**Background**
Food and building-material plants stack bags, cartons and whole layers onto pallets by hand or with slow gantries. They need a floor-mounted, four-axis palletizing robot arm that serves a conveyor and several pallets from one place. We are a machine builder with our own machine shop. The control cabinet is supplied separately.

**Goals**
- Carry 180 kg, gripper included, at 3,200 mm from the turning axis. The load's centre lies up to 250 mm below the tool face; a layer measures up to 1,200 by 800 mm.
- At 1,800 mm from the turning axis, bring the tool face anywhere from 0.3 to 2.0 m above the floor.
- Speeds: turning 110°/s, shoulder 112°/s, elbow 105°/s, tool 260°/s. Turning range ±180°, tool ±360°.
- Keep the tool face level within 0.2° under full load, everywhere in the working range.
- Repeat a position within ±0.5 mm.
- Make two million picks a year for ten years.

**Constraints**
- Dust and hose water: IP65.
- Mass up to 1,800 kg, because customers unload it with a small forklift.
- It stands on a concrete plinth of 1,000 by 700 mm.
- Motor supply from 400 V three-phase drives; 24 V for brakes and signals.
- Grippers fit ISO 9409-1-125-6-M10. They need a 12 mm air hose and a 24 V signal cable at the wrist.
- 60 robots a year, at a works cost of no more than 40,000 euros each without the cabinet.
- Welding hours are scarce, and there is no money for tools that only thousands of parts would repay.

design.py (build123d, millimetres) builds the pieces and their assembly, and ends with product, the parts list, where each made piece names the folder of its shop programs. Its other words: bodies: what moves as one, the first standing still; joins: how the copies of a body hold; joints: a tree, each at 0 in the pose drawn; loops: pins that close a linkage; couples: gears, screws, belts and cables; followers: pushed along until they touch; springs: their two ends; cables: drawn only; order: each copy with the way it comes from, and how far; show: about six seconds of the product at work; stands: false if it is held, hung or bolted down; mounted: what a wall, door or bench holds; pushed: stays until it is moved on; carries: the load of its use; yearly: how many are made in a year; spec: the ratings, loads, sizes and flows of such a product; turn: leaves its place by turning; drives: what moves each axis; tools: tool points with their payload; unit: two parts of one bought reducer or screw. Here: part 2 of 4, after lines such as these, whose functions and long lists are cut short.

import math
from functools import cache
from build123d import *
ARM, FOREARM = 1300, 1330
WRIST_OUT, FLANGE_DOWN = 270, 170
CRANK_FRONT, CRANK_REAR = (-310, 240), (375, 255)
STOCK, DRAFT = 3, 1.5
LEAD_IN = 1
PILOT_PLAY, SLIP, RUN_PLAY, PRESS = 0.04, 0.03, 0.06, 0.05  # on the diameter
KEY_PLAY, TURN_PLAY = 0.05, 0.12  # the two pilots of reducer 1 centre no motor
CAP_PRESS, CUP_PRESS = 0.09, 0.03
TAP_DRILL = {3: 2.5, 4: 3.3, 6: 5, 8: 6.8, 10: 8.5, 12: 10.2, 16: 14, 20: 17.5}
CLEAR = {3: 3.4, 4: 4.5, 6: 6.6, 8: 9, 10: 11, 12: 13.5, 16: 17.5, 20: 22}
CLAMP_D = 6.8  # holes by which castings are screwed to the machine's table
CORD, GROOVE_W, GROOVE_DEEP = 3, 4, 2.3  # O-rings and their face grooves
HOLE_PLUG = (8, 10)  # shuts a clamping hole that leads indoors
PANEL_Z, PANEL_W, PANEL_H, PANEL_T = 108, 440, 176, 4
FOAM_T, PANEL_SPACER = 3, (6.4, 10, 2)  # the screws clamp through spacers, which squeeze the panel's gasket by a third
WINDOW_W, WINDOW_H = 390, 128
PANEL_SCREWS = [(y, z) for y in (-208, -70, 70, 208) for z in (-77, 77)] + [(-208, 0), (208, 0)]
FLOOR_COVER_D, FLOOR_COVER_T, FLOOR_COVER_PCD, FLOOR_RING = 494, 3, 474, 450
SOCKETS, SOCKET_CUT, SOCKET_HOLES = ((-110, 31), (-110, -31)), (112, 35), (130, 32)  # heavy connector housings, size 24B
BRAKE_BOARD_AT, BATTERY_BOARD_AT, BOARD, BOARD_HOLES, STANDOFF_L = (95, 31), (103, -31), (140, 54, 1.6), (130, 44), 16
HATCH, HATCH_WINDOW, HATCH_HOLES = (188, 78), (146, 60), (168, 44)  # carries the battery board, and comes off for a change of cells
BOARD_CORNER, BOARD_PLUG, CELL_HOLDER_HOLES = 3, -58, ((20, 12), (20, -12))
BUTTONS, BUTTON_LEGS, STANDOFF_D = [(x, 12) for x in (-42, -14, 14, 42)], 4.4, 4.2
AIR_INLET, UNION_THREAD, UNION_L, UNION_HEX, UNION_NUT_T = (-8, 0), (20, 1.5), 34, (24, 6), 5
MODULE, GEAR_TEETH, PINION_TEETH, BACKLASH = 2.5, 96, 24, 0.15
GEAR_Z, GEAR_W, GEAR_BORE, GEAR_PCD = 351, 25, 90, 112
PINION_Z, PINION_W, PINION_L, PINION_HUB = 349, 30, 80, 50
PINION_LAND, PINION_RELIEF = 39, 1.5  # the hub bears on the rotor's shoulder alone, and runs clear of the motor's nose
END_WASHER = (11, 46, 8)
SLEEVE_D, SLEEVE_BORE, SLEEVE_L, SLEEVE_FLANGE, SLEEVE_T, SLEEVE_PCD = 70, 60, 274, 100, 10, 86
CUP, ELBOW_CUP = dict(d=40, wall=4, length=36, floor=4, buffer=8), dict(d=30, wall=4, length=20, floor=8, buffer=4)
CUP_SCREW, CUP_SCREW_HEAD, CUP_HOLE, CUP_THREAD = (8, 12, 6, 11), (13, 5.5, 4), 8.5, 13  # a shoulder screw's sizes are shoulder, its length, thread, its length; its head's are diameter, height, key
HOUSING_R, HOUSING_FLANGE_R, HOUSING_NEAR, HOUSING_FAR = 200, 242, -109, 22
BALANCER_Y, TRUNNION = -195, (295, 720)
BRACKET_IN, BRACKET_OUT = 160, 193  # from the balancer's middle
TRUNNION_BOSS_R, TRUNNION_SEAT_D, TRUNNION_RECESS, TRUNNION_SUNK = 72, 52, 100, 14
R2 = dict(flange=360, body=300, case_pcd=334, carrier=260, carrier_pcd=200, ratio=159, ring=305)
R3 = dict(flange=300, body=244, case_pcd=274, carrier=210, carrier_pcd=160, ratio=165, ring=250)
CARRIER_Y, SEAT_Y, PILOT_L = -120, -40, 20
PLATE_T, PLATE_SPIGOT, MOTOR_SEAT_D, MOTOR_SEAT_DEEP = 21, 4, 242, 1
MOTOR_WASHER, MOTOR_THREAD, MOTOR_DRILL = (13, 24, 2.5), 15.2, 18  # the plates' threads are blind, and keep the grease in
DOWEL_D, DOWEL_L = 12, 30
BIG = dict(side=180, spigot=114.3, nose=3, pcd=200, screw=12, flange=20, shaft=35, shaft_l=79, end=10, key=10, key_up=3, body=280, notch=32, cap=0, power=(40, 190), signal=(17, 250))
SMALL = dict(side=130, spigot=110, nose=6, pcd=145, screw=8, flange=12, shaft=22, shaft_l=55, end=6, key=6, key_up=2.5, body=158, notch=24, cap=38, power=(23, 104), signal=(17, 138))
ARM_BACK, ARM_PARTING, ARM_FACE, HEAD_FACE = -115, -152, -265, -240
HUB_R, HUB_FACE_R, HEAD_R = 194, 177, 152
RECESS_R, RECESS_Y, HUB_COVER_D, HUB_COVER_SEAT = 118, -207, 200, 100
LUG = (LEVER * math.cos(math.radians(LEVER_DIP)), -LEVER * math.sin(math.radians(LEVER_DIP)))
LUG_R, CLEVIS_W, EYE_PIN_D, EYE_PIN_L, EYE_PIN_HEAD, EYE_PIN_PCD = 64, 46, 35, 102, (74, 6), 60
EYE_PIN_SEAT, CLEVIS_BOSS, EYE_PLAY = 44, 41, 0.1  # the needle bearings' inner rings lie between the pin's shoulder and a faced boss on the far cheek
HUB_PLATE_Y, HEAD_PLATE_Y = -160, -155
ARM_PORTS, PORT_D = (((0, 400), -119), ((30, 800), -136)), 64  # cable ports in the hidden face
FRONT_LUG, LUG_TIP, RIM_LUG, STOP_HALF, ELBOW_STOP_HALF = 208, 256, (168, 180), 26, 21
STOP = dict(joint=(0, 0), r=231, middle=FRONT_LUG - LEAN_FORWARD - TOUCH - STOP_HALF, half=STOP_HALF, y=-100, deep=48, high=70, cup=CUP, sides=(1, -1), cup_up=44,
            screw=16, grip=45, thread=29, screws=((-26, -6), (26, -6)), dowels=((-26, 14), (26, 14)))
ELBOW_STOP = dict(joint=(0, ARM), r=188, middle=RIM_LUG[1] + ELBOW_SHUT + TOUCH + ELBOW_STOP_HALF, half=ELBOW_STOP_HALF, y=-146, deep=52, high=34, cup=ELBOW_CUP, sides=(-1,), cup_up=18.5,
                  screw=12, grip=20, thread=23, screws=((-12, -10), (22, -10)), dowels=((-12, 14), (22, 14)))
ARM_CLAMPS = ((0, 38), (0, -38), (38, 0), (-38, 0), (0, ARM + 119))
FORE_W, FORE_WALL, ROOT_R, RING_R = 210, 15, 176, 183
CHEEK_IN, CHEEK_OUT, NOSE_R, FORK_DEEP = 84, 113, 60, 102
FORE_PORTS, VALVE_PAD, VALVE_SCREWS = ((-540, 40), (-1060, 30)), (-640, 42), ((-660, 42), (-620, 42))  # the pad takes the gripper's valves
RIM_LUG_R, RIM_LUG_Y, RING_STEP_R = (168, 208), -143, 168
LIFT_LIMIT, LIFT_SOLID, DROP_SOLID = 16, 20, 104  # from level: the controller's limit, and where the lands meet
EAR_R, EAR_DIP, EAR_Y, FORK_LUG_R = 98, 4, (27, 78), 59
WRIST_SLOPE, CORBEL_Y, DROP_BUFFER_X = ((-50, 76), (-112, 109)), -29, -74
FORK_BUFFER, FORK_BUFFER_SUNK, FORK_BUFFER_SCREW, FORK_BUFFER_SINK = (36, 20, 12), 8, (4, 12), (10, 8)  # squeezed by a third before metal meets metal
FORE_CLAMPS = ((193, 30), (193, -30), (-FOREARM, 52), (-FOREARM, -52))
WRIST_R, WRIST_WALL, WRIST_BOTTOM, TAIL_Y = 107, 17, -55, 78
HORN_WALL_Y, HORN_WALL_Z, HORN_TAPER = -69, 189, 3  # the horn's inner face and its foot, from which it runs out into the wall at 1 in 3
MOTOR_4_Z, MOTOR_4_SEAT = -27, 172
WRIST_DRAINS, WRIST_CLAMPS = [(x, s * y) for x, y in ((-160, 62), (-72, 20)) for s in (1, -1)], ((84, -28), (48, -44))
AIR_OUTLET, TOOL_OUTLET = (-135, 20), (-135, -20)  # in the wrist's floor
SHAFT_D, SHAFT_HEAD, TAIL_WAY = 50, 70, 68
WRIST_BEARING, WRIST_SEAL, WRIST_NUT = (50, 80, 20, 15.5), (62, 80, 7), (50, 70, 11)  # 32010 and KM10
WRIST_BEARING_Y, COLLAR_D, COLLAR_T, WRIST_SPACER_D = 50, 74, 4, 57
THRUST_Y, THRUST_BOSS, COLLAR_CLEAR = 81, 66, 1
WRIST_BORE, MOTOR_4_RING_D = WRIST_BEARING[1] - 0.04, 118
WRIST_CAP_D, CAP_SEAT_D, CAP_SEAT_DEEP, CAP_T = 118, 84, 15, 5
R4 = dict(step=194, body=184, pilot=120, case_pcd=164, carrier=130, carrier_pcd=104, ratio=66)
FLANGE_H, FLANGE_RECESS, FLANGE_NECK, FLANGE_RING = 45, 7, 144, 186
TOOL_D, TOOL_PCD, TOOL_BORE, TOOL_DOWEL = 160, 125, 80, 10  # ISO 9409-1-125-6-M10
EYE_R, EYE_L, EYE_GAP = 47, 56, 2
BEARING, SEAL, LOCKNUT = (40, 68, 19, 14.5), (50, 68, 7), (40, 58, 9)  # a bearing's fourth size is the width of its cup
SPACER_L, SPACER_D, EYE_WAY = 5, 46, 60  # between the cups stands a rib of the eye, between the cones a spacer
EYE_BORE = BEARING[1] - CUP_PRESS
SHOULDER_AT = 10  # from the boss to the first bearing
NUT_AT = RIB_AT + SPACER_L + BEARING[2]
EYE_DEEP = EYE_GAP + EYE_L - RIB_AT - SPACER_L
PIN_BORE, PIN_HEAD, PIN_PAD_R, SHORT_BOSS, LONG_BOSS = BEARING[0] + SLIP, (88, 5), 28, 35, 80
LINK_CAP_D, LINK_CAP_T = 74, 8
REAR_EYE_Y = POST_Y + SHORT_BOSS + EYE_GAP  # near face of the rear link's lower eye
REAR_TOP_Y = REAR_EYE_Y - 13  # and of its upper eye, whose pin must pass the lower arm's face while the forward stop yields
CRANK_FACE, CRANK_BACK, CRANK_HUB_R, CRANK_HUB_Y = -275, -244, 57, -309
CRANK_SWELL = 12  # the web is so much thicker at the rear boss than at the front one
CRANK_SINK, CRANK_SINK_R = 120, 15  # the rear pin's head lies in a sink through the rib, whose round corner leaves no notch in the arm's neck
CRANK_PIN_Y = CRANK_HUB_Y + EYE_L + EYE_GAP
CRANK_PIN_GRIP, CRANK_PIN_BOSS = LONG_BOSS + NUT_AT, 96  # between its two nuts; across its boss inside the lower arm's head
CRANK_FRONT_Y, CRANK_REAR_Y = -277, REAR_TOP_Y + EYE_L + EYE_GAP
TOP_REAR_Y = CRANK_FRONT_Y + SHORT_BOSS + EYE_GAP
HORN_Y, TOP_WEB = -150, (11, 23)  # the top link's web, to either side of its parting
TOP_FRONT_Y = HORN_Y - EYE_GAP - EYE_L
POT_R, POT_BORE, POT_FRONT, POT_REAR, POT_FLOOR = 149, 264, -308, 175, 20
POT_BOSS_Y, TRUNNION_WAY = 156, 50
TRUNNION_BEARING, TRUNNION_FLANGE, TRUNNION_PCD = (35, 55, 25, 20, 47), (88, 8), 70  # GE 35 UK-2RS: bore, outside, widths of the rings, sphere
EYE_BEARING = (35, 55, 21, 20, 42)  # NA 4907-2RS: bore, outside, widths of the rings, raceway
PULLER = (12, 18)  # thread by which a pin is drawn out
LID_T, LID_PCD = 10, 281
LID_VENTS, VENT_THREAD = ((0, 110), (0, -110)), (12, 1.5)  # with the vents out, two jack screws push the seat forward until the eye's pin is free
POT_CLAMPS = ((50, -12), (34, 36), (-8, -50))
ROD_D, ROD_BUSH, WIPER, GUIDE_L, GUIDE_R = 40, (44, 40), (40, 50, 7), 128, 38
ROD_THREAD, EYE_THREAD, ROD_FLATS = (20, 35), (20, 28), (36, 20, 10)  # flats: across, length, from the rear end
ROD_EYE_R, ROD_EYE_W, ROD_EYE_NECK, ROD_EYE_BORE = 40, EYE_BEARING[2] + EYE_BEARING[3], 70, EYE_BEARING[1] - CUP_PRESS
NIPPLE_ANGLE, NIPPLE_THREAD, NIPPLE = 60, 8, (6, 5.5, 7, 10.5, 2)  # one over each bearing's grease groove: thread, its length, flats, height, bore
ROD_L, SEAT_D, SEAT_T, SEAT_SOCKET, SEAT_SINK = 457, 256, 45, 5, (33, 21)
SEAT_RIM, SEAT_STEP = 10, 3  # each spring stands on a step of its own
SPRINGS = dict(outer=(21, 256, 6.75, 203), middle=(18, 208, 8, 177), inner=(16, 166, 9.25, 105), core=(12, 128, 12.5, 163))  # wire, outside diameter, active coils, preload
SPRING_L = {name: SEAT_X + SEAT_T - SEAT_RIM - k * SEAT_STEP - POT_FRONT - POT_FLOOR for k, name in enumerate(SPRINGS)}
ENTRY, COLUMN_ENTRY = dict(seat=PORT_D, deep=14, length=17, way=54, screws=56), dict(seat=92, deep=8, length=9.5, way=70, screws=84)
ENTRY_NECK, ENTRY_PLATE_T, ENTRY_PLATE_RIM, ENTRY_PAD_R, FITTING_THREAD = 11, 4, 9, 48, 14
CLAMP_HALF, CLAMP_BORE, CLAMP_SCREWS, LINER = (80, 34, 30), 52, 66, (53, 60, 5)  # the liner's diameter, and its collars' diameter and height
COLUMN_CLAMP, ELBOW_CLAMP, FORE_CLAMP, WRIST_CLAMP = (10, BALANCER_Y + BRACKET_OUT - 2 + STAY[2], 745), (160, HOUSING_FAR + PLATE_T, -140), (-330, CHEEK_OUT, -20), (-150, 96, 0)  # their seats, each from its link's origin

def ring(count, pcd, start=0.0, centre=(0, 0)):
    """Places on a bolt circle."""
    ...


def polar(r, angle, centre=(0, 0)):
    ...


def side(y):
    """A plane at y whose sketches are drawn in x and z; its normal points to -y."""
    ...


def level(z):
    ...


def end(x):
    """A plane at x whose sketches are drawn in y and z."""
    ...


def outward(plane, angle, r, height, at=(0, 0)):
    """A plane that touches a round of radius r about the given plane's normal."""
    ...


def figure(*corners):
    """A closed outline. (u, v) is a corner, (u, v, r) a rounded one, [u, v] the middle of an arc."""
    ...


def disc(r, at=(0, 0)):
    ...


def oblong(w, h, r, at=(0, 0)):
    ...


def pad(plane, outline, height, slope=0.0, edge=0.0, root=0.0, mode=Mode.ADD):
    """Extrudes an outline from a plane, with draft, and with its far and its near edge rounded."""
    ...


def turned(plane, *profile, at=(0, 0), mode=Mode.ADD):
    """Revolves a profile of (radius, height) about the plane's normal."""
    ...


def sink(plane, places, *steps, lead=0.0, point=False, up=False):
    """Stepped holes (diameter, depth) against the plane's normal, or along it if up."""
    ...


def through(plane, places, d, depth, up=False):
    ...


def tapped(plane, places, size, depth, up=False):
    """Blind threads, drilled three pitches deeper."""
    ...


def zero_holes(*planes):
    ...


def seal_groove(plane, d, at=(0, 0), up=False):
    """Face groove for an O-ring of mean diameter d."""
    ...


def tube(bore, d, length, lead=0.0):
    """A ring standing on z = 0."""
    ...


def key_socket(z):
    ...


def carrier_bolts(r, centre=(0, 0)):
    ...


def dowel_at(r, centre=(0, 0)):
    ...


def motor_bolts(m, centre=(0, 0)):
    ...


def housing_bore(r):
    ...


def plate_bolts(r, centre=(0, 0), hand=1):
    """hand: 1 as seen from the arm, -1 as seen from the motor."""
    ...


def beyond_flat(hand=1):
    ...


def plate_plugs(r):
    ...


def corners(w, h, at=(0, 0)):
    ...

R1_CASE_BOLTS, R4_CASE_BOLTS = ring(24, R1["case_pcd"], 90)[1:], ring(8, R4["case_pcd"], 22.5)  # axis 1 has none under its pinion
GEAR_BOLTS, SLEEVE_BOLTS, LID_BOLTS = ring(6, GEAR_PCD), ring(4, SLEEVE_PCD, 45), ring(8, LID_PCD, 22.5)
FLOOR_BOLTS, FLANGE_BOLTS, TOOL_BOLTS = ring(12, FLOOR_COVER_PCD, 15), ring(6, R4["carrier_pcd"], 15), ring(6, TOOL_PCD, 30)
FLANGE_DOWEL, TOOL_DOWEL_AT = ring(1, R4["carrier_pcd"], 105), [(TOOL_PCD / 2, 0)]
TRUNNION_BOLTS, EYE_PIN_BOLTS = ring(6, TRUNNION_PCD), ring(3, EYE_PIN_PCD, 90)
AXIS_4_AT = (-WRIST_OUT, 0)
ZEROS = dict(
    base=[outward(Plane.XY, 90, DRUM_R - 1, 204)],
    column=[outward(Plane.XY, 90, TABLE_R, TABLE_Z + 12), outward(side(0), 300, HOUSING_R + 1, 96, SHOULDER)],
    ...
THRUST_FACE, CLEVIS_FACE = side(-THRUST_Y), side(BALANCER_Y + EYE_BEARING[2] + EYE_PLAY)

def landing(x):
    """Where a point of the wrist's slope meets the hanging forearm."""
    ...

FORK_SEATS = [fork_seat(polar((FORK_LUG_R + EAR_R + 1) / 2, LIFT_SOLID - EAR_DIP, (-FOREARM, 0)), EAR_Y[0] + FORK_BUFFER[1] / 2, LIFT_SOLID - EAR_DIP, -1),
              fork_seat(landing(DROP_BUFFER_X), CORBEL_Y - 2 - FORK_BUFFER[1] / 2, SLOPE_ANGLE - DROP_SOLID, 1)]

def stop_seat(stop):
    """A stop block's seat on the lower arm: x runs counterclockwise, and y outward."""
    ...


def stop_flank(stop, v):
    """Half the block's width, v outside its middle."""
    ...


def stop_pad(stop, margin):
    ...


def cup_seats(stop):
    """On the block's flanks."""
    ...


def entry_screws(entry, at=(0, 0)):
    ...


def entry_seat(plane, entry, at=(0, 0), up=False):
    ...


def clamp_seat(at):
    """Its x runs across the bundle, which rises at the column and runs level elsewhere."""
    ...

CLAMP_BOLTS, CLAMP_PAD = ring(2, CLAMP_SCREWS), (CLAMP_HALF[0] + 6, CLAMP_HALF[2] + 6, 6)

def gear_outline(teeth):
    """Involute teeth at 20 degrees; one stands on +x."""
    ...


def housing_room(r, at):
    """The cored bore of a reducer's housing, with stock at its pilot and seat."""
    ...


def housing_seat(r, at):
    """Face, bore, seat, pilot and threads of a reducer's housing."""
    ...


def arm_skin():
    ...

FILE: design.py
@cache
def arm_rooms():
    with BuildPart() as p:
        beam = figure((-138, 100, 20), (-138, 420, 1000), (-92, 960, 1000), (-112, ARM - 60, 20), (112, ARM - 60, 20), (98, 960, 1000), (86, 520, 1000), (80, 100, 20))
        pad(side(-145), beam, 99, edge=8)
        pad(end(-200), figure((-168, 50), (-168, 200), (-146, 270), (-146, 450), (-170, 960), (-170, ARM), (-100, ARM), (-100, 50)), 400, mode=Mode.SUBTRACT)
        pad(side(-221), oblong(400, 400, 5, (0, 1330)), 40, mode=Mode.SUBTRACT)
        pad(side(-228), figure((0, 1140), (110, 950), (160, 950), (160, 1140)), 40, mode=Mode.SUBTRACT)
        hub = figure((108, 116, 12), [-158, 0], (66, -143, 12), (124, -52, 20), (128, 60, 20))
        pad(side(HUB_PLATE_Y), hub, 86, edge=6)
        turned(side(RECESS_Y + 20), (0, 0), (RECESS_R + 14, 0, 12), (RECESS_R + 16, 80), (0, 80), mode=Mode.SUBTRACT)
        pad(side(-170), disc(HUB_COVER_SEAT / 2 - STOCK), 50)
        pad(side(HEAD_PLATE_Y), disc(HEAD_R - 22, (0, ARM)), 65, edge=6)
        pad(side(CRANK_PIN_Y + LONG_BOSS + STOCK), disc(CRANK_PIN_BOSS / 2, (0, ARM)), 70, mode=Mode.SUBTRACT)
        pad(stop_seat(ELBOW_STOP).offset(-14), oblong(90, 60, 10), -24, mode=Mode.SUBTRACT)  # takes the threads of the elbow's stop
        pad(side(-80), disc(60, (0, ARM)), 80)
        pad(side(-80), disc(24), 85)
        pad(side(-80), disc(74), 46)
        for at, _ in ARM_PORTS:
            pad(side(-80), disc(ENTRY["way"] / 2, at), 100)
        slot = figure((152, 76), (166, 20), (150, -30), (136, -70), (54, -190), (150, -190), (300, -150), (300, 130), (190, 130))
        pad(side(BALANCER_Y + CLEVIS_W / 2), slot, CLEVIS_W)  # clevis of the balancer's rod
        pad(CLEVIS_FACE.offset(STOCK), disc(CLEVIS_BOSS / 2, LUG), -2 * STOCK, mode=Mode.SUBTRACT)
    return p.part


def make_lower_arm():
    with BuildPart() as p:
        add(arm_skin())
        add(arm_rooms(), mode=Mode.SUBTRACT)
        for r, at, plate in ((R2, (0, 0), HUB_PLATE_Y), (R3, (0, ARM), HEAD_PLATE_Y)):
            sink(side(ARM_BACK), [at], (r["carrier"] + PILOT_PLAY, ARM_BACK - CARRIER_Y), lead=LEAD_IN, up=True)
            through(side(CARRIER_Y), carrier_bolts(r, at), 16, CARRIER_Y - plate + 1, up=True)
            sink(side(CARRIER_Y), dowel_at(r, at), (DOWEL_D, DOWEL_L / 2), point=True, up=True)
        seat = side(CRANK_PIN_Y + LONG_BOSS)
        through(seat, [(0, ARM)], CRANK_PIN_BOSS + 4, 8)
        sink(seat, [(0, ARM)], (PIN_BORE, LONG_BOSS), lead=LEAD_IN, up=True)
        through(side(CRANK_PIN_Y), [(0, ARM)], 2 * PIN_PAD_R + 8, 8, up=True)
        sink(side(CRANK_PIN_Y), [(0, ARM)], (PIN_BORE, 2), lead=LEAD_IN / 2)
        for at, y in ARM_PORTS:
            through(side(y), [at], 2 * ENTRY_PAD_R + 6, 8)
            entry_seat(side(y), ENTRY, at, up=True)
        for stop in (STOP, ELBOW_STOP):
            pad(stop_seat(stop), stop_pad(stop, 4), 8, mode=Mode.SUBTRACT)
            tapped(stop_seat(stop), stop["screws"], stop["screw"], stop["thread"])
            sink(stop_seat(stop), stop["dowels"], (DOWEL_D, DOWEL_L / 2), point=True)
        through(side(RECESS_Y - 1), [(0, 0)], HUB_COVER_D + 1, CAP_T + 1)
        sink(side(RECESS_Y + CAP_T), [(0, 0)], (HUB_COVER_SEAT, 18), lead=LEAD_IN)
        through(side(ARM_FACE), [LUG], 2 * LUG_R + 6, 8, up=True)
        sink(side(ARM_FACE), [LUG], (CAP_SEAT_D, CAP_SEAT_DEEP), lead=LEAD_IN)
        sink(side(ARM_FACE + CAP_SEAT_DEEP), [LUG], (EYE_PIN_SEAT, CLEVIS_FACE.origin.Y - ARM_FACE - CAP_SEAT_DEEP), (EYE_PIN_D + SLIP, EYE_PIN_L + 1), lead=LEAD_IN)
        tapped(side(ARM_FACE + CAP_SEAT_DEEP), ring(3, EYE_PIN_PCD, 90, LUG), 6, 16)
        through(side(ARM_BACK), ARM_CLAMPS[:4], CLAMP_D, 50, up=True)
        through(side(ARM_BACK), ARM_CLAMPS[4:], CLAMP_D, 130, up=True)
        for y, up in ((ARM_BACK, True), (HEAD_FACE, False)):
            through(side(y), ARM_CLAMPS[4:], HOLE_PLUG[0], HOLE_PLUG[1] + 3, up=up)
        zero_holes(*ZEROS["arm"])
    return p.part


@cache
def forearm_skin():
    with BuildPart() as p:
        beam = figure((20, 167, 20), [-761, 129], (-FOREARM - 10, 52, 20), (-FOREARM - 10, -47, 20), [-762, -42], (20, -172, 20))
        for s in (1, -1):
            pad(side(0), beam, s * FORE_W / 2, DRAFT, 12)
            pad(side(0), disc(NOSE_R + 3, (-FOREARM, 0)), s * (CHEEK_OUT - 1), DRAFT)
        pad(level(-250), figure((-290, 110), (-196, HOUSING_FAR - 2), (60, HOUSING_FAR - 2), (60, 110)), 500, mode=Mode.SUBTRACT)  # room for the motor plate
        far, near = -HOUSING_FAR - STOCK, -HOUSING_NEAR
        with BuildPart():
            turned(side(0), (0, far), (ROOT_R, far), (ROOT_R + 1, 0), (ROOT_R - 1, 90), (RING_R, 94), (RING_R - 0.5, near - 1, 3), (RING_STEP_R + 1, near - 1), (RING_STEP_R, near + 1), (0, near + 1))
            pad(side(-90), beyond_flat(), far - 91, mode=Mode.SUBTRACT)
        pad(side(-92), figure((-168, -3, 2), (-160, 44, 2), (-208, 56, 3), (-216, -3, 3)), 17, edge=1.5)  # plate of the rim's lug
        pad(side(-100), figure(*[(*polar(r, a), 2) for r, a in zip((*RIM_LUG_R, *RIM_LUG_R[::-1]), sorted(2 * RIM_LUG))]), -100 - RIM_LUG_Y, edge=1.5)
        for height in (10, -10):
            pad(side(0), oblong(60, 90, 14, (177, 0)), height, DRAFT)  # clamping ear
        for at in FORE_PORTS:
            pad(side(FORE_W / 2 - 5), disc(ENTRY_PAD_R, at), -(CHEEK_OUT - FORE_W / 2 + 5 + STOCK), DRAFT)
        pad(side(FORE_W / 2 - 5), oblong(66, 50, 8, VALVE_PAD), -(CHEEK_OUT - FORE_W / 2 + 5 + STOCK), DRAFT)
        pad(clamp_seat(FORE_CLAMP), oblong(*CLAMP_PAD), FORE_W / 2 - 5 - CHEEK_OUT)
    return p.part


@cache
def forearm_rooms():
    with BuildPart() as p:
        pivot, rear, land = (-FOREARM, 0), FORK_DEEP - FOREARM, LIFT_SOLID - EAR_DIP
        slot = figure((-1420, -100), (rear, -100), (rear, 42, 8), landing(-160), (-1420, landing(-160)[1]))
        pad(side(CHEEK_IN), slot, 2 * CHEEK_IN, edge=3, root=3)
        tip = polar(FORK_LUG_R, land, pivot)
        pad(side(EAR_Y[0]), figure(tip, polar(FORK_DEEP + 20, land, pivot), (-1170, 130), (tip[0], 130)), EAR_Y[0] - CHEEK_IN - 1, mode=Mode.SUBTRACT)  # lug of the ear's land
        pad(side(CORBEL_Y + 5), figure(landing(WRIST_SLOPE[0][0]), landing(-160), (-1160, 0), (rear + 4, 0)), CHEEK_IN + CORBEL_Y + 6, mode=Mode.SUBTRACT)  # and of the slope's
        for seat in FORK_SEATS:
            pad(seat, oblong(FORK_BUFFER[0] + 6, FORK_BUFFER[1] + 4, 3), FORK_BUFFER_SUNK + 1)
        pad(THRUST_FACE.offset(-2), disc(THRUST_BOSS / 2, pivot), CHEEK_IN - THRUST_Y + 3, mode=Mode.SUBTRACT)
        w = FORE_WALL
        room = figure((-70, 164 - w, 12), [-761, 128 - w], (-1158, 80 - w, 12), (-1158, 24, 30), (-1206, -38 + w, 10), [-762, -41 + w], (-70, -147 + w, 12))
        pad(side(FORE_W / 2 - w), room, FORE_W - 2 * w, edge=8, root=8)
        pad(side(FORE_W / 2 - w - 2), figure((-1140, -18, 8), (-1140, 62, 8), (-1182, 58, 10), (-1208, 28, 10), (-1204, -18, 8)), FORE_W / 2 - w - 2 - CORBEL_Y - 10, edge=6, root=6)  # hollows the fork's root, but for the hanging forearm's land
        turned(side(0), (0, -120), (ROOT_R + 4, -120), (ROOT_R + 4, 10), (ROOT_R - 14, 46), (ROOT_R - 14, 120), (0, 120), mode=Mode.SUBTRACT)
        pad(level(-250), figure((-314, 110), (-204, HOUSING_FAR - 18), (60, HOUSING_FAR - 18), (60, 110)), 500, mode=Mode.SUBTRACT)
        housing_room(R3, (0, 0))
        turned(side(0), (0, 80), (HEAD_R - 10, 82, 8), (HEAD_R - 9, 150), (0, 150))  # thins the ring behind its threads
        for at in FORE_PORTS:
            pad(side(150), disc(ENTRY["way"] / 2, at), 80)
        for d, way in ((WRIST_SEAL[0], -1), (SHAFT_D, 1)):
            pad(side(0), disc(d / 2 - STOCK, pivot), way * 150)
    return p.part


def make_forearm():
    with BuildPart() as p:
        add(forearm_skin())
        add(forearm_rooms(), mode=Mode.SUBTRACT)
        housing_seat(R3, (0, 0))
        for s, d in ((1, WRIST_SEAL[0]), (-1, SHAFT_D + SLIP)):
            sink(side(s * (CHEEK_OUT - 1)), [(-FOREARM, 0)], (CAP_SEAT_D, CAP_SEAT_DEEP - 1), lead=LEAD_IN, up=s > 0)
            sink(side(s * (CHEEK_OUT - CAP_SEAT_DEEP)), [(-FOREARM, 0)], (d, CHEEK_OUT - CAP_SEAT_DEEP - THRUST_Y + 3), lead=LEAD_IN / 2, up=s > 0)
        through(THRUST_FACE, [(-FOREARM, 0)], THRUST_BOSS + 6, 5)
        for at in FORE_PORTS:
            through(side(CHEEK_OUT), [at], 2 * ENTRY_PAD_R + 4, 8)
            entry_seat(side(CHEEK_OUT), ENTRY, at, up=True)
        for seat in FORK_SEATS:
            tapped(seat, [(0, 0)], FORK_BUFFER_SCREW[0], FORK_BUFFER_SCREW[1] - 2)
        tapped(clamp_seat(FORE_CLAMP), CLAMP_BOLTS, 6, FITTING_THREAD)
        pad(side(CHEEK_OUT), oblong(72, 56, 1, VALVE_PAD), -8, mode=Mode.SUBTRACT)
        tapped(side(CHEEK_OUT), VALVE_SCREWS, 6, 12, up=True)
        through(side(120), FORE_CLAMPS, CLAMP_D, 240, up=True)
        zero_holes(*ZEROS["forearm"])
    return p.part

def wrist_plan(inset, tail):
    x, r, y = -WRIST_OUT, WRIST_R - inset, TAIL_Y - inset - 1
    a = math.radians(8)
    return figure((x + r * math.sin(a), r * math.cos(a)), [x - r, 0], (x + r * math.sin(a), -r * math.cos(a)), (-78, -y, 60), (tail, -y, 9), (tail, y, 9), (-78, y, 60))


def corbel(mode):
    """Widens the near wall's edge where the hanging forearm lands on it."""
    rear, front = WRIST_SLOPE
    pad(side(CORBEL_Y), figure(rear, (*front, 2), (front[0], front[1] - 14, 6), (rear[0], 26)), TAIL_Y - 8 + CORBEL_Y, mode=mode)


@cache
def wrist_skin():
    with BuildPart() as p:
        pad(level(WRIST_BOTTOM + 1), wrist_plan(0, 0), 306, root=5)
        pad(side(120), figure((5, 54), [-154, 137], (-274, 256), (5, 256)), 240, mode=Mode.SUBTRACT)
        pad(end(-400), figure((HORN_WALL_Y, 260), (HORN_WALL_Y, 176, 60), (-36, 106, 80), (22, 54, 40), (120, 54), (120, 260)), 410, mode=Mode.SUBTRACT)
        pad(side(120), figure((5, 32), (-84, 32, 12), (-110, 70), (5, 70)), 120 - EAR_Y[0] + 5, mode=Mode.SUBTRACT)  # clears the fork's lug
        corbel(Mode.ADD)
        pad(clamp_seat(WRIST_CLAMP), oblong(*CLAMP_PAD), -16)
        pad(level(WRIST_BOTTOM - STOCK), disc(R4["step"] / 2 + 1, AXIS_4_AT), 10)
        pad(side(TAIL_Y), disc(-WRIST_BOTTOM + 0.5), 2 * TAIL_Y)
        pad(side(HORN_Y + LONG_BOSS + STOCK), disc(EYE_R + 1, CRANK_FRONT), LONG_BOSS + STOCK - 1)
        pad(side(HORN_Y + STOCK), disc(PIN_PAD_R, CRANK_FRONT), 2 * STOCK)
        pad(end(CRANK_FRONT[0] - 8), figure((-85, 205), (HORN_Y + 3, 205), (HORN_Y + 3, 189), (-97, 111), (-85, 111)), 16)  # rib under the horn, with flanks that blend into the wall
        pad(Plane((CRANK_FRONT[0], -122, 149), (1, 0, 0), (0, -78, -50)), oblong(17, 92, 4), -45, -10, root=2)
        ear = figure(polar(30, -EAR_DIP), (*polar(EAR_R, -EAR_DIP), 2), list(polar(EAR_R, -22)), (math.sqrt(EAR_R ** 2 - 53 ** 2), -53, 5), (10, -53))
        pad(side(EAR_Y[1]), ear, EAR_Y[1] - EAR_Y[0])  # ear inside the fork
    return p.part


@cache
def wrist_rooms():
    with BuildPart() as p:
        pad(level(MOTOR_4_Z + STOCK), wrist_plan(WRIST_WALL, -56), HORN_WALL_Z - MOTOR_4_Z - STOCK, root=3)
        taper = figure((HORN_WALL_Y, HORN_WALL_Z), (-WRIST_R, HORN_WALL_Z), (-WRIST_R, HORN_WALL_Z - HORN_TAPER * (WRIST_R + HORN_WALL_Y)))
        pad(end(-WRIST_OUT - WRIST_R), taper, 2 * WRIST_R, mode=Mode.SUBTRACT)
        corbel(Mode.SUBTRACT)
        x, z = WRIST_SLOPE[1]
        blend = figure((x + 8, -50), (x, -50), [x - 5, -62], (x - 18, -69), (x - 18, -74), (x + 8, -74))
        pad(level(z - 11), blend, 40, mode=Mode.SUBTRACT)  # blends the corbel's end into the wall
        pad(level(WRIST_BOTTOM - 20), disc(SMALL["spigot"] / 2 - STOCK, AXIS_4_AT), 60)
        pad(side(110), disc(TAIL_WAY / 2), 220)
    return p.part


def make_wrist_housing():
    with BuildPart() as p:
        add(wrist_skin())
        add(wrist_rooms(), mode=Mode.SUBTRACT)
        under = level(WRIST_BOTTOM)
        through(under, [AXIS_4_AT], R4["step"] + 6, 8)
        sink(under, [AXIS_4_AT], (R4["pilot"] + PILOT_PLAY, 9), (SMALL["spigot"] + PILOT_PLAY, 34), lead=LEAD_IN, up=True)
        through(level(MOTOR_4_Z), [AXIS_4_AT], MOTOR_4_SEAT, 6, up=True)
        through(level(MOTOR_4_Z), [AXIS_4_AT], MOTOR_4_RING_D, GROOVE_DEEP)
        seal_groove(under, R4["pilot"] + 10, AXIS_4_AT, up=True)
        tapped(under, [(x - WRIST_OUT, y) for x, y in R4_CASE_BOLTS], 8, 16, up=True)
        through(under, motor_bolts(SMALL, AXIS_4_AT), 8, 30, up=True)
        through(under, WRIST_DRAINS, CLAMP_D, 34, up=True)
        through(under, [AIR_OUTLET, TOOL_OUTLET], UNION_THREAD[0], 34, up=True)
        through(side(EAR_Y[1]), WRIST_CLAMPS, CLAMP_D, EAR_Y[1] - EAR_Y[0], up=True)
        tapped(clamp_seat(WRIST_CLAMP), CLAMP_BOLTS, 6, FITTING_THREAD)
        zero_holes(*ZEROS["wrist"])
        for s in (1, -1):
            sink(side(s * TAIL_Y), [(0, 0)], (WRIST_BORE, TAIL_Y - WRIST_BEARING_Y), lead=LEAD_IN, up=s > 0)
        pin_seat(CRANK_FRONT, HORN_Y + LONG_BOSS, 1, LONG_BOSS, PIN_PAD_R + 2)
    return p.part


def pin_seat(at, y, way, length, r=EYE_R + 4, d=2 * EYE_R + 8):
    """Both faces and the bore of a boss for a link pin whose head lies at y, on the side way."""
    through(side(y), [at], d, 20, up=way < 0)
    sink(side(y), [at], (PIN_BORE, length + 2), lead=LEAD_IN, up=way > 0)
    through(side(y - way * length), [at], 2 * r, 8, up=way > 0)


def eye_seat(at, y, way, r=EYE_R, length=EYE_L):
    """Face and bores for two bearings and a seal, from the cap's face at y, on the side way."""
    through(side(y), [at], 2 * r + 8, 8, up=way < 0)
    sink(side(y), [at], (EYE_BORE, EYE_DEEP), (EYE_WAY, EYE_DEEP + SPACER_L + 1), lead=LEAD_IN, up=way > 0)
    sink(side(y - way * length), [at], (EYE_BORE, length - EYE_DEEP - SPACER_L), lead=LEAD_IN, up=way < 0)


def boss(at, r, parting, near, far):
    for y in (near, far):
        pad(side(parting), disc(r, at), parting - y, DRAFT)


REAR_PARTING, TOP_PARTING, CRANK_PARTING = REAR_EYE_Y + 36, TOP_REAR_Y + 45, ARM_FACE - 2


def rear_link_web():
    return figure((-45, 0, 6), (78, 340, 1500), (58, 930, 2400), (-40, ARM, 6), (42, ARM, 6), (147, 930, 1800), (156, 310, 1400), (38, 0, 6))


@cache
def rear_link_skin():
    with BuildPart() as p:
        for height in (34, -7):
            pad(side(REAR_PARTING), rear_link_web(), height, DRAFT, 3)
        boss((0, 0), EYE_R + 0.5, REAR_PARTING, REAR_EYE_Y, REAR_EYE_Y + EYE_L + STOCK)
        boss((0, ARM), EYE_R + 0.5, REAR_PARTING, REAR_TOP_Y - STOCK, REAR_TOP_Y + EYE_L)
    return p.part


def make_rear_link():
    with BuildPart() as p:
        add(rear_link_skin())
        eye_seat((0, 0), REAR_EYE_Y + EYE_L, 1)
        eye_seat((0, ARM), REAR_TOP_Y, -1)
    return p.part


def top_link_web():
    half = [(-128, 15, 30), (-66, 1, 40), (-25, -22, 6), (0, 45, 6), (-110, 80, 10)]
    return figure(*half, *[(-FOREARM - c[0], *c[1:]) for c in reversed(half)])


@cache
def top_link_skin():
    with BuildPart() as p:
        for s, height in zip((1, -1), TOP_WEB):
            pad(side(TOP_PARTING), top_link_web(), s * height, DRAFT, 2)
        face, far = TOP_REAR_Y + EYE_L, TOP_PARTING + TOP_WEB[1] + 1
        pad(level(-60), figure((60, face), (-56, face, 60), (-130, far), (60, far)), 160, mode=Mode.SUBTRACT)  # thins toward the rear eye's cap
        boss((0, 0), EYE_R + 0.5, TOP_PARTING, TOP_REAR_Y, TOP_REAR_Y + EYE_L + STOCK)
        boss((-FOREARM, 0), EYE_R + 0.5, TOP_PARTING, TOP_FRONT_Y - STOCK, TOP_FRONT_Y + EYE_L)
    return p.part


def make_top_link():
    with BuildPart() as p:
        add(top_link_skin())
        eye_seat((0, 0), TOP_REAR_Y + EYE_L, 1)
        eye_seat((-FOREARM, 0), TOP_FRONT_Y, -1)
    return p.part


CRANK_SLOPE = CRANK_SWELL / (CRANK_REAR[0] - CRANK_FRONT[0])
CRANK_FRONT_FACE = Plane((0, CRANK_FACE + CRANK_SLOPE * CRANK_FRONT[0], 0), (1, -CRANK_SLOPE, 0), (-CRANK_SLOPE, -1, 0))


def crank_web():
    return figure((-292, 282, 8), [15, 195], (360, 288, 8), (402, 221, 8), [235, 106], (36, -38, 8), (-30, -34, 8), [-168, 84], (-336, 209, 8))


@cache
def crank_skin():
    with BuildPart() as p:
        with BuildPart(mode=Mode.PRIVATE) as front:
            pad(side(CRANK_PARTING), crank_web(), CRANK_PARTING - CRANK_FACE + 2 * CRANK_SWELL, DRAFT)
            split(bisect_by=CRANK_FRONT_FACE, keep=Keep.BOTTOM)
            fillet(front.faces().sort_by(Axis.Y)[0].edges(), 4)
        add(front.part)
        pad(side(CRANK_PARTING), crank_web(), CRANK_PARTING - CRANK_BACK + 1, DRAFT, 3)
        relief = figure((70, -100), (440, -100), (440, 254), (320, 222, 30), (70, 173, 40))
        pad(side(CRANK_PARTING), relief, -30, -DRAFT, mode=Mode.SUBTRACT)  # clears the lower arm when it leans forward
        boss((0, 0), CRANK_HUB_R + 1, CRANK_PARTING, CRANK_HUB_Y - STOCK, CRANK_BACK)
        for at, r in (((0, 0), CRANK_HUB_R), (CRANK_REAR, EYE_R)):
            with BuildPart(mode=Mode.PRIVATE) as blend:  # at the roots of the hub and of the rear boss
                turned(CRANK_FRONT_FACE, (r - 4, -1), (r + 11, -1), [r + 3.5, 2.5], (r - 1, 11), (r - 4, 11), at=at)
                pad(side(CRANK_PARTING), offset(crank_web(), -5, mode=Mode.PRIVATE).face(), 40, mode=Mode.INTERSECT)
            add(blend.part)
        boss(CRANK_FRONT, EYE_R - 1, CRANK_PARTING, CRANK_FRONT_Y - STOCK, CRANK_FRONT_Y + SHORT_BOSS + STOCK)
        boss(CRANK_REAR, EYE_R - 1, CRANK_PARTING, CRANK_REAR_Y - STOCK, CRANK_REAR_Y + SHORT_BOSS + STOCK)
        pad(CRANK_FRONT_FACE.offset(-5), figure((-255, 217, 6), (-207, 208, 6), (-198, 231.5, 1), (-244, 253, 1)), 7.5, 3, 0.8)  # raised pad
    return p.part


def make_bell_crank():
    with BuildPart() as p:
        add(crank_skin())
        eye_seat((0, 0), CRANK_HUB_Y, -1, CRANK_HUB_R, CRANK_BACK - CRANK_HUB_Y)
        pin_seat(CRANK_FRONT, CRANK_FRONT_Y, -1, SHORT_BOSS)
        rear = CRANK_REAR_Y + SHORT_BOSS
        turned(side(rear), (0, 0), (CRANK_SINK / 2, 0, CRANK_SINK_R), (CRANK_SINK / 2, rear - CRANK_BACK), (0, rear - CRANK_BACK), at=CRANK_REAR, mode=Mode.SUBTRACT)
        pin_seat(CRANK_REAR, rear, 1, SHORT_BOSS, d=PIN_HEAD[0])
    return p.part


@cache
def pot_skin():
    with BuildPart() as p:
        turned(end(0), (0, POT_FRONT), (POT_R, POT_FRONT, 4), (POT_R, POT_REAR + STOCK), (0, POT_REAR + STOCK))
        for s in (1, -1):
            pad(side(s * 100), disc(56), -s * (POT_BOSS_Y - 100 + STOCK), DRAFT)
    return p.part


@cache
def pot_rooms():
    with BuildPart() as p:
        floor, core, tip = POT_FRONT + POT_FLOOR, ROD_BUSH[0] / 2 - STOCK, POT_FRONT + GUIDE_L
        turned(end(0), (0, POT_FRONT - 50), (core, POT_FRONT - 50), (core, tip), (GUIDE_R - 2, tip, 3), (GUIDE_R, floor, 4), (POT_BORE / 2, floor, 5), (POT_BORE / 2, POT_REAR + 100), (0, POT_REAR + 100))
    return p.part


def make_balancer_pot():
    with BuildPart() as p:
        add(pot_skin())
        add(pot_rooms(), mode=Mode.SUBTRACT)
        through(end(POT_REAR), [(0, 0)], 2 * POT_R + 10, 8, up=True)
        tapped(end(POT_REAR), LID_BOLTS, 8, 18)
        sink(end(POT_FRONT), [(0, 0)], (WIPER[1], WIPER[2]), (ROD_BUSH[0], GUIDE_L + 1), lead=LEAD_IN, up=True)
        sink(end(POT_FRONT), POT_CLAMPS, (HOLE_PLUG[0], HOLE_PLUG[1] + 3), (CLAMP_D, POT_FLOOR + 1), up=True)
        for s in (1, -1):
            through(side(s * POT_BOSS_Y), [(0, 0)], 120, 8, up=s < 0)
            sink(side(s * POT_BOSS_Y), [(0, 0)], (TRUNNION_BEARING[1] - CUP_PRESS, TRUNNION_BEARING[3]), (TRUNNION_WAY, 30), lead=LEAD_IN, up=s > 0)
    return p.part


# ================================================================ drive parts
PLATE_EAR_AT = (ELBOW_CLAMP[0], -ELBOW_CLAMP[2])
PLATE_EAR_BOLTS = ring(2, CLAMP_SCREWS, 90, PLATE_EAR_AT)


def plate_ear():
    """Carries the harness's clamp at the elbow."""
    x, y, w, h = *PLATE_EAR_AT, CLAMP_PAD[1] / 2, CLAMP_PAD[0] / 2
    return figure((x - 70, y), (x + w - 30, y - 110), (x + w, y - h - 20, 20), (x + w, y + h, 6), (x - w, y + h, 6))


def motor_plate(r):
    with BuildPart() as p:
        bore, top, seat = housing_bore(r), level(PLATE_T), level(PLATE_T - MOTOR_SEAT_DEEP)
        pad(Plane.XY, disc(bore / 2 + 24), PLATE_T)
        if r is R3:
            pad(Plane.XY, beyond_flat(-1), PLATE_T, mode=Mode.SUBTRACT)
            pad(Plane.XY, plate_ear(), PLATE_T)
            tapped(top, PLATE_EAR_BOLTS, 6, FITTING_THREAD)
        turned(Plane.XY, (0, 0), (bore / 2 - PILOT_PLAY / 2, 0), (bore / 2 - PILOT_PLAY / 2, LEAD_IN - PLATE_SPIGOT), (bore / 2 - PILOT_PLAY / 2 - LEAD_IN, -PLATE_SPIGOT), (0, -PLATE_SPIGOT))
        through(top, [(0, 0)], MOTOR_SEAT_D, MOTOR_SEAT_DEEP)
        sink(seat, [(0, 0)], (BIG["spigot"] + PILOT_PLAY, 30), lead=LEAD_IN)
        seal_groove(seat, BIG["spigot"] + 14)
        through(top, plate_bolts(r, hand=-1), CLEAR[8], 30)
        sink(seat, motor_bolts(BIG), (12, MOTOR_THREAD), (TAP_DRILL[12], MOTOR_DRILL), point=True)
        through(top, plate_plugs(r), 10, 30)
    return p.part


def make_shoulder_plate():
    return motor_plate(R2)


def make_elbow_plate():
    return motor_plate(R3)


def make_centre_gear():
    with BuildPart() as p:
        pad(Plane.XY, gear_outline(GEAR_TEETH), GEAR_W)
        sink(Plane.XY, [(0, 0)], (GEAR_BORE + RUN_PLAY, GEAR_W), lead=LEAD_IN, up=True)
        through(Plane.XY, GEAR_BOLTS, CLEAR[8], GEAR_W, up=True)
    return p.part


def keyway(m, play=0.0):
    depth = m["shaft"] / 2 + m["key_up"] + 6 * play
    return figure((0, -m["key"] / 2 - play), (depth, -m["key"] / 2 - play), (depth, m["key"] / 2 + play), (0, m["key"] / 2 + play))


PINION_NECK = [(PINION_HUB / 2, PINION_W), (PINION_HUB / 2, PINION_L - PINION_RELIEF - LEAD_IN), (PINION_HUB / 2 - LEAD_IN, PINION_L - PINION_RELIEF), (PINION_LAND / 2, PINION_L - PINION_RELIEF), (PINION_LAND / 2, PINION_L)]


def make_pinion():
    with BuildPart() as p:
        pad(Plane.XY, gear_outline(PINION_TEETH), PINION_W)
        turned(Plane.XY, (0, PINION_W), *PINION_NECK, (0, PINION_L))
        sink(level(PINION_L), [(0, 0)], (BIG["shaft"] + RUN_PLAY, PINION_L), lead=LEAD_IN / 2)
        pad(Plane.XY, keyway(BIG, KEY_PLAY), PINION_L, mode=Mode.SUBTRACT)
    return p.part


def make_end_washer():
    with BuildPart() as p:
        tube(*END_WASHER)
    return p.part


def make_cable_sleeve():
    with BuildPart() as p:
        r, bore = SLEEVE_D / 2, SLEEVE_BORE / 2
        turned(Plane.XY, (bore + 1, -SLEEVE_T), (SLEEVE_FLANGE / 2, -SLEEVE_T), (SLEEVE_FLANGE / 2, 0), (r, 0), (r, SLEEVE_L - 3), (r - 1, SLEEVE_L), (bore + 1, SLEEVE_L), (bore, SLEEVE_L - 1), (bore, 1 - SLEEVE_T))
        through(Plane.XY, SLEEVE_BOLTS, CLEAR[6], SLEEVE_T)
    return p.part


def make_tool_flange():
    with BuildPart() as p:
        r, neck, rim = TOOL_D / 2, FLANGE_NECK / 2, FLANGE_RING / 2
        turned(Plane.XY, (0, 0), (r - 1, 0), (r, 1), (r, 22), (neck, 22), (neck, 30), (rim - 1, 30), (rim, 31), (rim, FLANGE_H - 1), (rim - 1, FLANGE_H), (0, FLANGE_H))
        sink(level(FLANGE_H), [(0, 0)], (R4["carrier"] + RUN_PLAY, FLANGE_RECESS), (25, FLANGE_H), lead=LEAD_IN)
        sink(Plane.XY, [(0, 0)], (TOOL_BORE, 8), lead=LEAD_IN, up=True)
        sink(Plane.XY, FLANGE_BOLTS, (18, 13), (CLEAR[10], FLANGE_H), up=True)
        tapped(Plane.XY, TOOL_BOLTS, 10, 15, up=True)
        sink(Plane.XY, TOOL_DOWEL_AT, (TOOL_DOWEL, 12), point=True, up=True)
        sink(level(FLANGE_H - FLANGE_RECESS), FLANGE_DOWEL, (DOWEL_D, DOWEL_L / 2), point=True)
        zero_holes(*ZEROS["flange"])
    return p.part


# ================================================================ pivot parts
def threaded_end(nut_at):
    """Relief, thread and tip of a pin whose locknut bears at nut_at."""
    seat, tip = BEARING[0] / 2, nut_at + LOCKNUT[2] + 1
    return [(seat, nut_at - 4), (seat - 1.2, nut_at - 4), (seat - 1.2, nut_at - 1), (seat, nut_at - 1), (seat, tip - 1), (seat - 1, tip), (0, tip)]


def pin(boss_l):
    """z = 0 is the boss's face toward the eye; the end is threaded M40 x 1.5. It slips in by hand, and its nut clamps boss, collar, cones and spacer."""
    with BuildPart() as p:
        head, seat, tip = PIN_HEAD[0] / 2, BEARING[0] / 2, NUT_AT + LOCKNUT[2] + 1
        turned(Plane.XY, (0, -boss_l - PIN_HEAD[1]), (head - 1, -boss_l - PIN_HEAD[1]), (head, 1 - boss_l - PIN_HEAD[1]), (head, -boss_l), (seat, -boss_l), *threaded_end(NUT_AT))
        key_socket(tip)
    return p.part


def make_link_pin():
    return pin(SHORT_BOSS)


def make_long_pin():
    return pin(LONG_BOSS)


def make_crank_pin():
    """Alike at both ends, and threaded M40 x 1.5. With its front nut it is capped into the crank on the bench; its rear nut, inside the lower arm's head, clamps the stack."""
    with BuildPart() as p:
        half = threaded_end(CRANK_PIN_GRIP / 2)
        turned(Plane.XY, (0, 0), (BEARING[0] / 2, 0), *half)
        key_socket(half[-1][1])
        mirror(about=Plane.XY)
    return p.part


def make_bearing_spacer():
    with BuildPart() as p:  # parted with fitting stock, and ground to its own pair of bearings, whose preload it sets
        tube(BEARING[0] + RUN_PLAY, SPACER_D, SPACER_L)
    return p.part


def make_seal_collar():
    with BuildPart() as p:
        bore, r = (BEARING[0] + RUN_PLAY) / 2, SEAL[0] / 2
        turned(Plane.XY, (bore, 0), (r, 0), (r, SHOULDER_AT - 1.5), (r - 1.5, SHOULDER_AT), (bore, SHOULDER_AT))
    return p.part


def cap(d, thick, seat, spigot, room, room_deep):
    """A flat cap on z = 0, whose spigot points down and is pressed into its seat; a blade gets under its rim."""
    with BuildPart() as p:
        r = (seat + CAP_PRESS) / 2
        turned(Plane.XY, (0, -spigot), (r - 0.5, -spigot), (r, 0.5 - spigot), (r, 0), (d / 2 - 1, 0), (d / 2, 1), (d / 2, thick - 1), (d / 2 - 1, thick), (0, thick))
        sink(level(-spigot), [(0, 0)], (room, room_deep), up=True)
    return p.part


CAPS = dict(
    link=(LINK_CAP_D, LINK_CAP_T, EYE_BORE, 5, 62, 10.5),
    wrist=(WRIST_CAP_D, CAP_T + 1, CAP_SEAT_D, 8, 76, 11),
    trunnion=(2 * TRUNNION_BOSS_R - 2, CAP_T + 1, TRUNNION_RECESS, 5.5, 90, 8.5),
    lug=(WRIST_CAP_D + 6, CAP_T, CAP_SEAT_D, 8, 76, 8),
    hub=(HUB_COVER_D, CAP_T, HUB_COVER_SEAT, 12, 86, 12),
)


def make_link_cap():
    return cap(*CAPS["link"])


def make_wrist_cap():
    return cap(*CAPS["wrist"])


def make_trunnion_cap():
    return cap(*CAPS["trunnion"])


def make_lug_cap():
    return cap(*CAPS["lug"])


def make_hub_cover():
    return cap(*CAPS["hub"])


CHEEK_SEAT_Y, CONE_Y = CHEEK_OUT - CAP_SEAT_DEEP, WRIST_BEARING_Y + WRIST_BEARING[2]
COLLAR_Y = CHEEK_SEAT_Y + COLLAR_CLEAR
COLLAR_L, THRUST_L, SHAFT_GRIP = COLLAR_Y - CONE_Y, THRUST_Y - CONE_Y, CHEEK_SEAT_Y + COLLAR_Y + COLLAR_T


def make_thrust_ring():
    with BuildPart() as p:
        bore, r = (SHAFT_D + RUN_PLAY) / 2, WRIST_SEAL[0] / 2
        turned(Plane.XY, (bore, 0), (r, 0), (r, THRUST_L - 1), (r - 1, THRUST_L), (bore, THRUST_L))
    return p.part


def make_wrist_collar():
    with BuildPart() as p:
        bore, r = (SHAFT_D + RUN_PLAY) / 2, (WRIST_SEAL[0] - 0.03) / 2
        turned(Plane.XY, (bore, -COLLAR_L), (r - 1.5, -COLLAR_L), (r, 1.5 - COLLAR_L), (r, 0), (COLLAR_D / 2, 0), (COLLAR_D / 2, COLLAR_T), (bore + 0.5, COLLAR_T), (bore, COLLAR_T - 0.5))
    return p.part


def make_wrist_spacer():
    with BuildPart() as p:  # between the cones; parted with fitting stock, and ground to the length that sets their preload
        tube(SHAFT_D + 0.2, WRIST_SPACER_D, 2 * WRIST_BEARING_Y)
    return p.part


def make_wrist_shaft():
    with BuildPart() as p:  # threaded M50 x 1.5
        r, tip = SHAFT_D / 2, SHAFT_GRIP + WRIST_NUT[2] + 1
        turned(Plane.XY, (0, -10), (SHAFT_HEAD / 2 - 1, -10), (SHAFT_HEAD / 2, -9), (SHAFT_HEAD / 2, 0), (r, 0), (r, SHAFT_GRIP - 5), (r - 1.2, SHAFT_GRIP - 5), (r - 1.2, SHAFT_GRIP - 2), (r, SHAFT_GRIP - 2), (r, tip - 1), (r - 1, tip), (0, tip))
        key_socket(tip)
    return p.part


# ================================================================ balancer parts
TRUNNION_MIDDLE, TRUNNION_FLOOR = POT_BOSS_Y - TRUNNION_BEARING[3] / 2, BRACKET_OUT - TRUNNION_SUNK
TRUNNION_BODY = TRUNNION_FLOOR - TRUNNION_MIDDLE - TRUNNION_BEARING[2] / 2
EYE_PIN_BODY = BALANCER_Y - EYE_BEARING[2] - ARM_FACE - CAP_SEAT_DEEP
NIPPLE_SEATS = [outward(Plane.XY, NIPPLE_ANGLE, ROD_EYE_R, s * EYE_BEARING[2] / 2) for s in (1, -1)]


def flanged_pin(head, bolts, size, *steps):
    """Its head stands on z = 0, and its steps (diameter, length) hang below. A thread in the head takes the puller."""
    with BuildPart() as p:
        profile, z = [(0, head[1]), (head[0] / 2 - 0.5, head[1]), (head[0] / 2, head[1] - 0.5), (head[0] / 2, 0)], 0
        for d, length in steps:
            profile += [(d / 2, z), (d / 2, z - length + LEAD_IN), (d / 2 - LEAD_IN, z - length)]
            z -= length
        turned(Plane.XY, *profile, (0, z))
        through(Plane.XY, bolts, CLEAR[size], head[1], up=True)
        tapped(level(head[1]), [(0, 0)], *PULLER)
    return p.part


def make_trunnion_pin():
    return flanged_pin(TRUNNION_FLANGE, TRUNNION_BOLTS, 8, (TRUNNION_SEAT_D - SLIP, TRUNNION_BODY), (TRUNNION_BEARING[0], TRUNNION_BEARING[2]))


def make_eye_pin():
    with BuildPart() as p:
        add(flanged_pin(EYE_PIN_HEAD, EYE_PIN_BOLTS, 6, (EYE_PIN_SEAT - SLIP, EYE_PIN_BODY), (EYE_PIN_D, EYE_PIN_L - EYE_PIN_BODY)))
        through(Plane.XY, [(0, 0)], TAP_DRILL[PULLER[0]], EYE_PIN_L)  # lets the air out of its blind seat
    return p.part


def make_balancer_rod():
    with BuildPart() as p:
        tube(0, ROD_D, ROD_L)
        across, length, inset = ROD_FLATS
        for s in (1, -1):
            pad(level(ROD_L - inset), oblong(10, ROD_D, 1, (s * (across / 2 + 5), 0)), -length, mode=Mode.SUBTRACT)
        tapped(Plane.XY, [(0, 0)], *ROD_THREAD, up=True)
        tapped(level(ROD_L), [(0, 0)], *ROD_THREAD)
    return p.part


ROD_EYE_OUTLINE = ((ROD_EYE_NECK, ROD_D / 2), (math.sqrt(ROD_EYE_R ** 2 - ROD_D ** 2 / 4), ROD_D / 2, 12), [-ROD_EYE_R, 0], (math.sqrt(ROD_EYE_R ** 2 - ROD_D ** 2 / 4), -ROD_D / 2, 12), (ROD_EYE_NECK, -ROD_D / 2))


def make_rod_eye():
    with BuildPart() as p:
        pad(level(-ROD_EYE_W / 2), figure(*ROD_EYE_OUTLINE), ROD_EYE_W)
        for s in (1, -1):
            sink(level(s * ROD_EYE_W / 2), [(0, 0)], (ROD_EYE_BORE, ROD_EYE_W), lead=LEAD_IN, up=s < 0)
        tapped(end(ROD_EYE_NECK), [(0, 0)], *EYE_THREAD)
        for seat in NIPPLE_SEATS:
            sink(seat, [(0, 0)], (NIPPLE[0], NIPPLE_THREAD), (TAP_DRILL[NIPPLE[0]], ROD_EYE_R - ROD_EYE_BORE / 2 + 1))
    return p.part


def seat_steps():
    """Radius and height of the seat's corners, from its hub to its rim."""
    steps, z = [], 0
    for k, (wire, d, *_) in reversed(list(enumerate(SPRINGS.values()))):
        r, top = d / 2 - wire - 1, SEAT_T - SEAT_RIM - k * SEAT_STEP
        steps, z = steps + [(r - LEAD_IN, z), (r, z + LEAD_IN), (r, top)], top
    return [*steps, (SEAT_D / 2 - LEAD_IN, z), (SEAT_D / 2, z + LEAD_IN)]

def make_spring_seat():
    with BuildPart() as p:
        turned(Plane.XY, (CLEAR[20] / 2, 0), *seat_steps(), (SEAT_D / 2, SEAT_T - LEAD_IN), (SEAT_D / 2 - LEAD_IN, SEAT_T), (CLEAR[20] / 2, SEAT_T))
        sink(Plane.XY, [(0, 0)], (ROD_D + 2 * RUN_PLAY, SEAT_SOCKET), lead=LEAD_IN, up=True)
        sink(level(SEAT_T), [(0, 0)], SEAT_SINK, lead=0.5)
    return p.part


def coil(name):
    """Together the springs give 74 N/mm: 12.1 kN with the arm upright, 30.1 kN at the full stroke of 242. There each stays within 0.56 of its wire's strength,
    and 20 short of solid. Their ends are ground; they are shot-peened and preset, and wound right and left in turn; each is drawn as a tube."""
    with BuildPart() as p:
        wire, d, *_ = SPRINGS[name]
        tube(d - 2 * wire, d, SPRING_L[name])
    return p.part


def make_outer_spring():
    return coil("outer")


def make_middle_spring():
    return coil("middle")


def make_inner_spring():
    return coil("inner")


def make_core_spring():
    return coil("core")


# ================================================================ sheet parts, boards and fittings
BUTTONS_AT = [(BRAKE_BOARD_AT[0] + x, BRAKE_BOARD_AT[1] - y) for x, y in BUTTONS]
STANDOFFS, HATCH_SCREWS = corners(*BOARD_HOLES, BRAKE_BOARD_AT), corners(*HATCH_HOLES, BATTERY_BOARD_AT)
SOCKET_SCREWS = [c for at in SOCKETS for c in corners(*SOCKET_HOLES, at)]


def blank(thick, outline, *cuts):
    with BuildPart() as p:
        pad(Plane.XY, outline, thick)
        add([Solid.extrude(c, (0, 0, thick)) for c in cuts], mode=Mode.SUBTRACT)
    return p.part


def round_holes(places, d):
    return [disc(d / 2, at) for at in places]


def make_balancer_lid():
    return blank(LID_T, disc(POT_R), *round_holes(LID_BOLTS, CLEAR[8]), *round_holes(LID_VENTS, VENT_THREAD[0]))


def make_floor_cover():
    return blank(FLOOR_COVER_T, disc(FLOOR_COVER_D / 2), *round_holes(FLOOR_BOLTS, CLEAR[6]))


def make_panel_gasket():
    return blank(FOAM_T, oblong(PANEL_W, PANEL_H, 10), oblong(WINDOW_W, WINDOW_H, 14), *round_holes(PANEL_SCREWS, PANEL_SPACER[1]))


def make_connector_panel():
    cuts = [oblong(*SOCKET_CUT, 3, at) for at in SOCKETS] + round_holes(PANEL_SCREWS, CLEAR[6]) + round_holes(BUTTONS_AT, 7.2) + round_holes([AIR_INLET], UNION_THREAD[0] + 0.4)
    cuts += [oblong(*HATCH_WINDOW, 3, BATTERY_BOARD_AT), *round_holes(HATCH_SCREWS, 6)]
    return blank(PANEL_T, oblong(PANEL_W, PANEL_H, 10), *cuts, *round_holes(SOCKET_SCREWS, 4), *round_holes(STANDOFFS, STANDOFF_D))


def make_battery_hatch():
    return blank(PANEL_T, oblong(*HATCH, 10), *round_holes(corners(*HATCH_HOLES), CLEAR[6]), *round_holes(corners(*BOARD_HOLES), STANDOFF_D))


def make_hatch_gasket():
    return blank(FOAM_T, oblong(*HATCH, 10), oblong(*HATCH_WINDOW, 3), *round_holes(corners(*HATCH_HOLES), PANEL_SPACER[1]))


def entry_plate(entry):
    across = entry["screws"] + 2 * ENTRY_PLATE_RIM
    return blank(ENTRY_PLATE_T, oblong(across, across, ENTRY_PLATE_RIM), disc(entry["way"] / 2), *round_holes(entry_screws(entry), CLEAR[6]))


def make_entry_plate():
    return entry_plate(ENTRY)


def make_column_entry_plate():
    return entry_plate(COLUMN_ENTRY)


def make_brake_board():
    legs = [(x + s * BUTTON_LEGS / 2, y) for x, y in BUTTONS for s in (1, -1)]
    return blank(BOARD[2], oblong(*BOARD[:2], BOARD_CORNER), *round_holes(corners(*BOARD_HOLES), 3.2), *round_holes(legs, 2))


def make_battery_board():
    return blank(BOARD[2], oblong(*BOARD[:2], BOARD_CORNER), *round_holes(corners(*BOARD_HOLES), 3.2), *round_holes(CELL_HOLDER_HOLES, 3.45))


def stop_outline(stop):
    inner, outer = -stop["deep"] / 2, stop["deep"] / 2
    return figure(*[(s * stop_flank(stop, v), v, 2) for s, v in ((-1, inner), (1, inner), (1, outer), (-1, outer))])


def stop_block(stop):
    """It stands on its seat, on z = 0."""
    with BuildPart() as p:
        high, size = stop["high"], stop["screw"]
        pad(Plane.XY, stop_outline(stop), high)
        sink(level(high), stop["screws"], (1.5 * size + 2, high - stop["grip"]), (CLEAR[size], high))
        sink(Plane.XY, stop["dowels"], (DOWEL_D + SLIP, DOWEL_L / 2), point=True, up=True)  # slips over the dowels, which are pressed into the arm
        for seat in cup_seats(stop):
            tapped(seat, [(0, 0)], CUP_SCREW[2], CUP_THREAD)
    return p.part


def make_stop_block():
    return stop_block(STOP)


def make_elbow_stop_block():
    return stop_block(ELBOW_STOP)


def crush_cup(cup):
    with BuildPart() as p:
        tube(CUP_HOLE, cup["d"], cup["length"])
        through(level(cup["length"]), [(0, 0)], cup["d"] - 2 * cup["wall"], cup["length"] - cup["floor"])
    return p.part


def make_crush_cup():
    return crush_cup(CUP)


def make_elbow_crush_cup():
    return crush_cup(ELBOW_CUP)


def make_buffer():
    return rod(CUP_HOLE, CUP["d"], CUP["buffer"])


def make_elbow_buffer():
    return rod(CUP_HOLE, ELBOW_CUP["d"], ELBOW_CUP["buffer"])


def make_fork_buffer():
    with BuildPart() as p:
        pad(Plane.XY, oblong(*FORK_BUFFER[:2], 2), FORK_BUFFER[2])
        sink(level(FORK_BUFFER[2]), [(0, 0)], FORK_BUFFER_SINK, (CLEAR[FORK_BUFFER_SCREW[0]], FORK_BUFFER[2]))
    return p.part
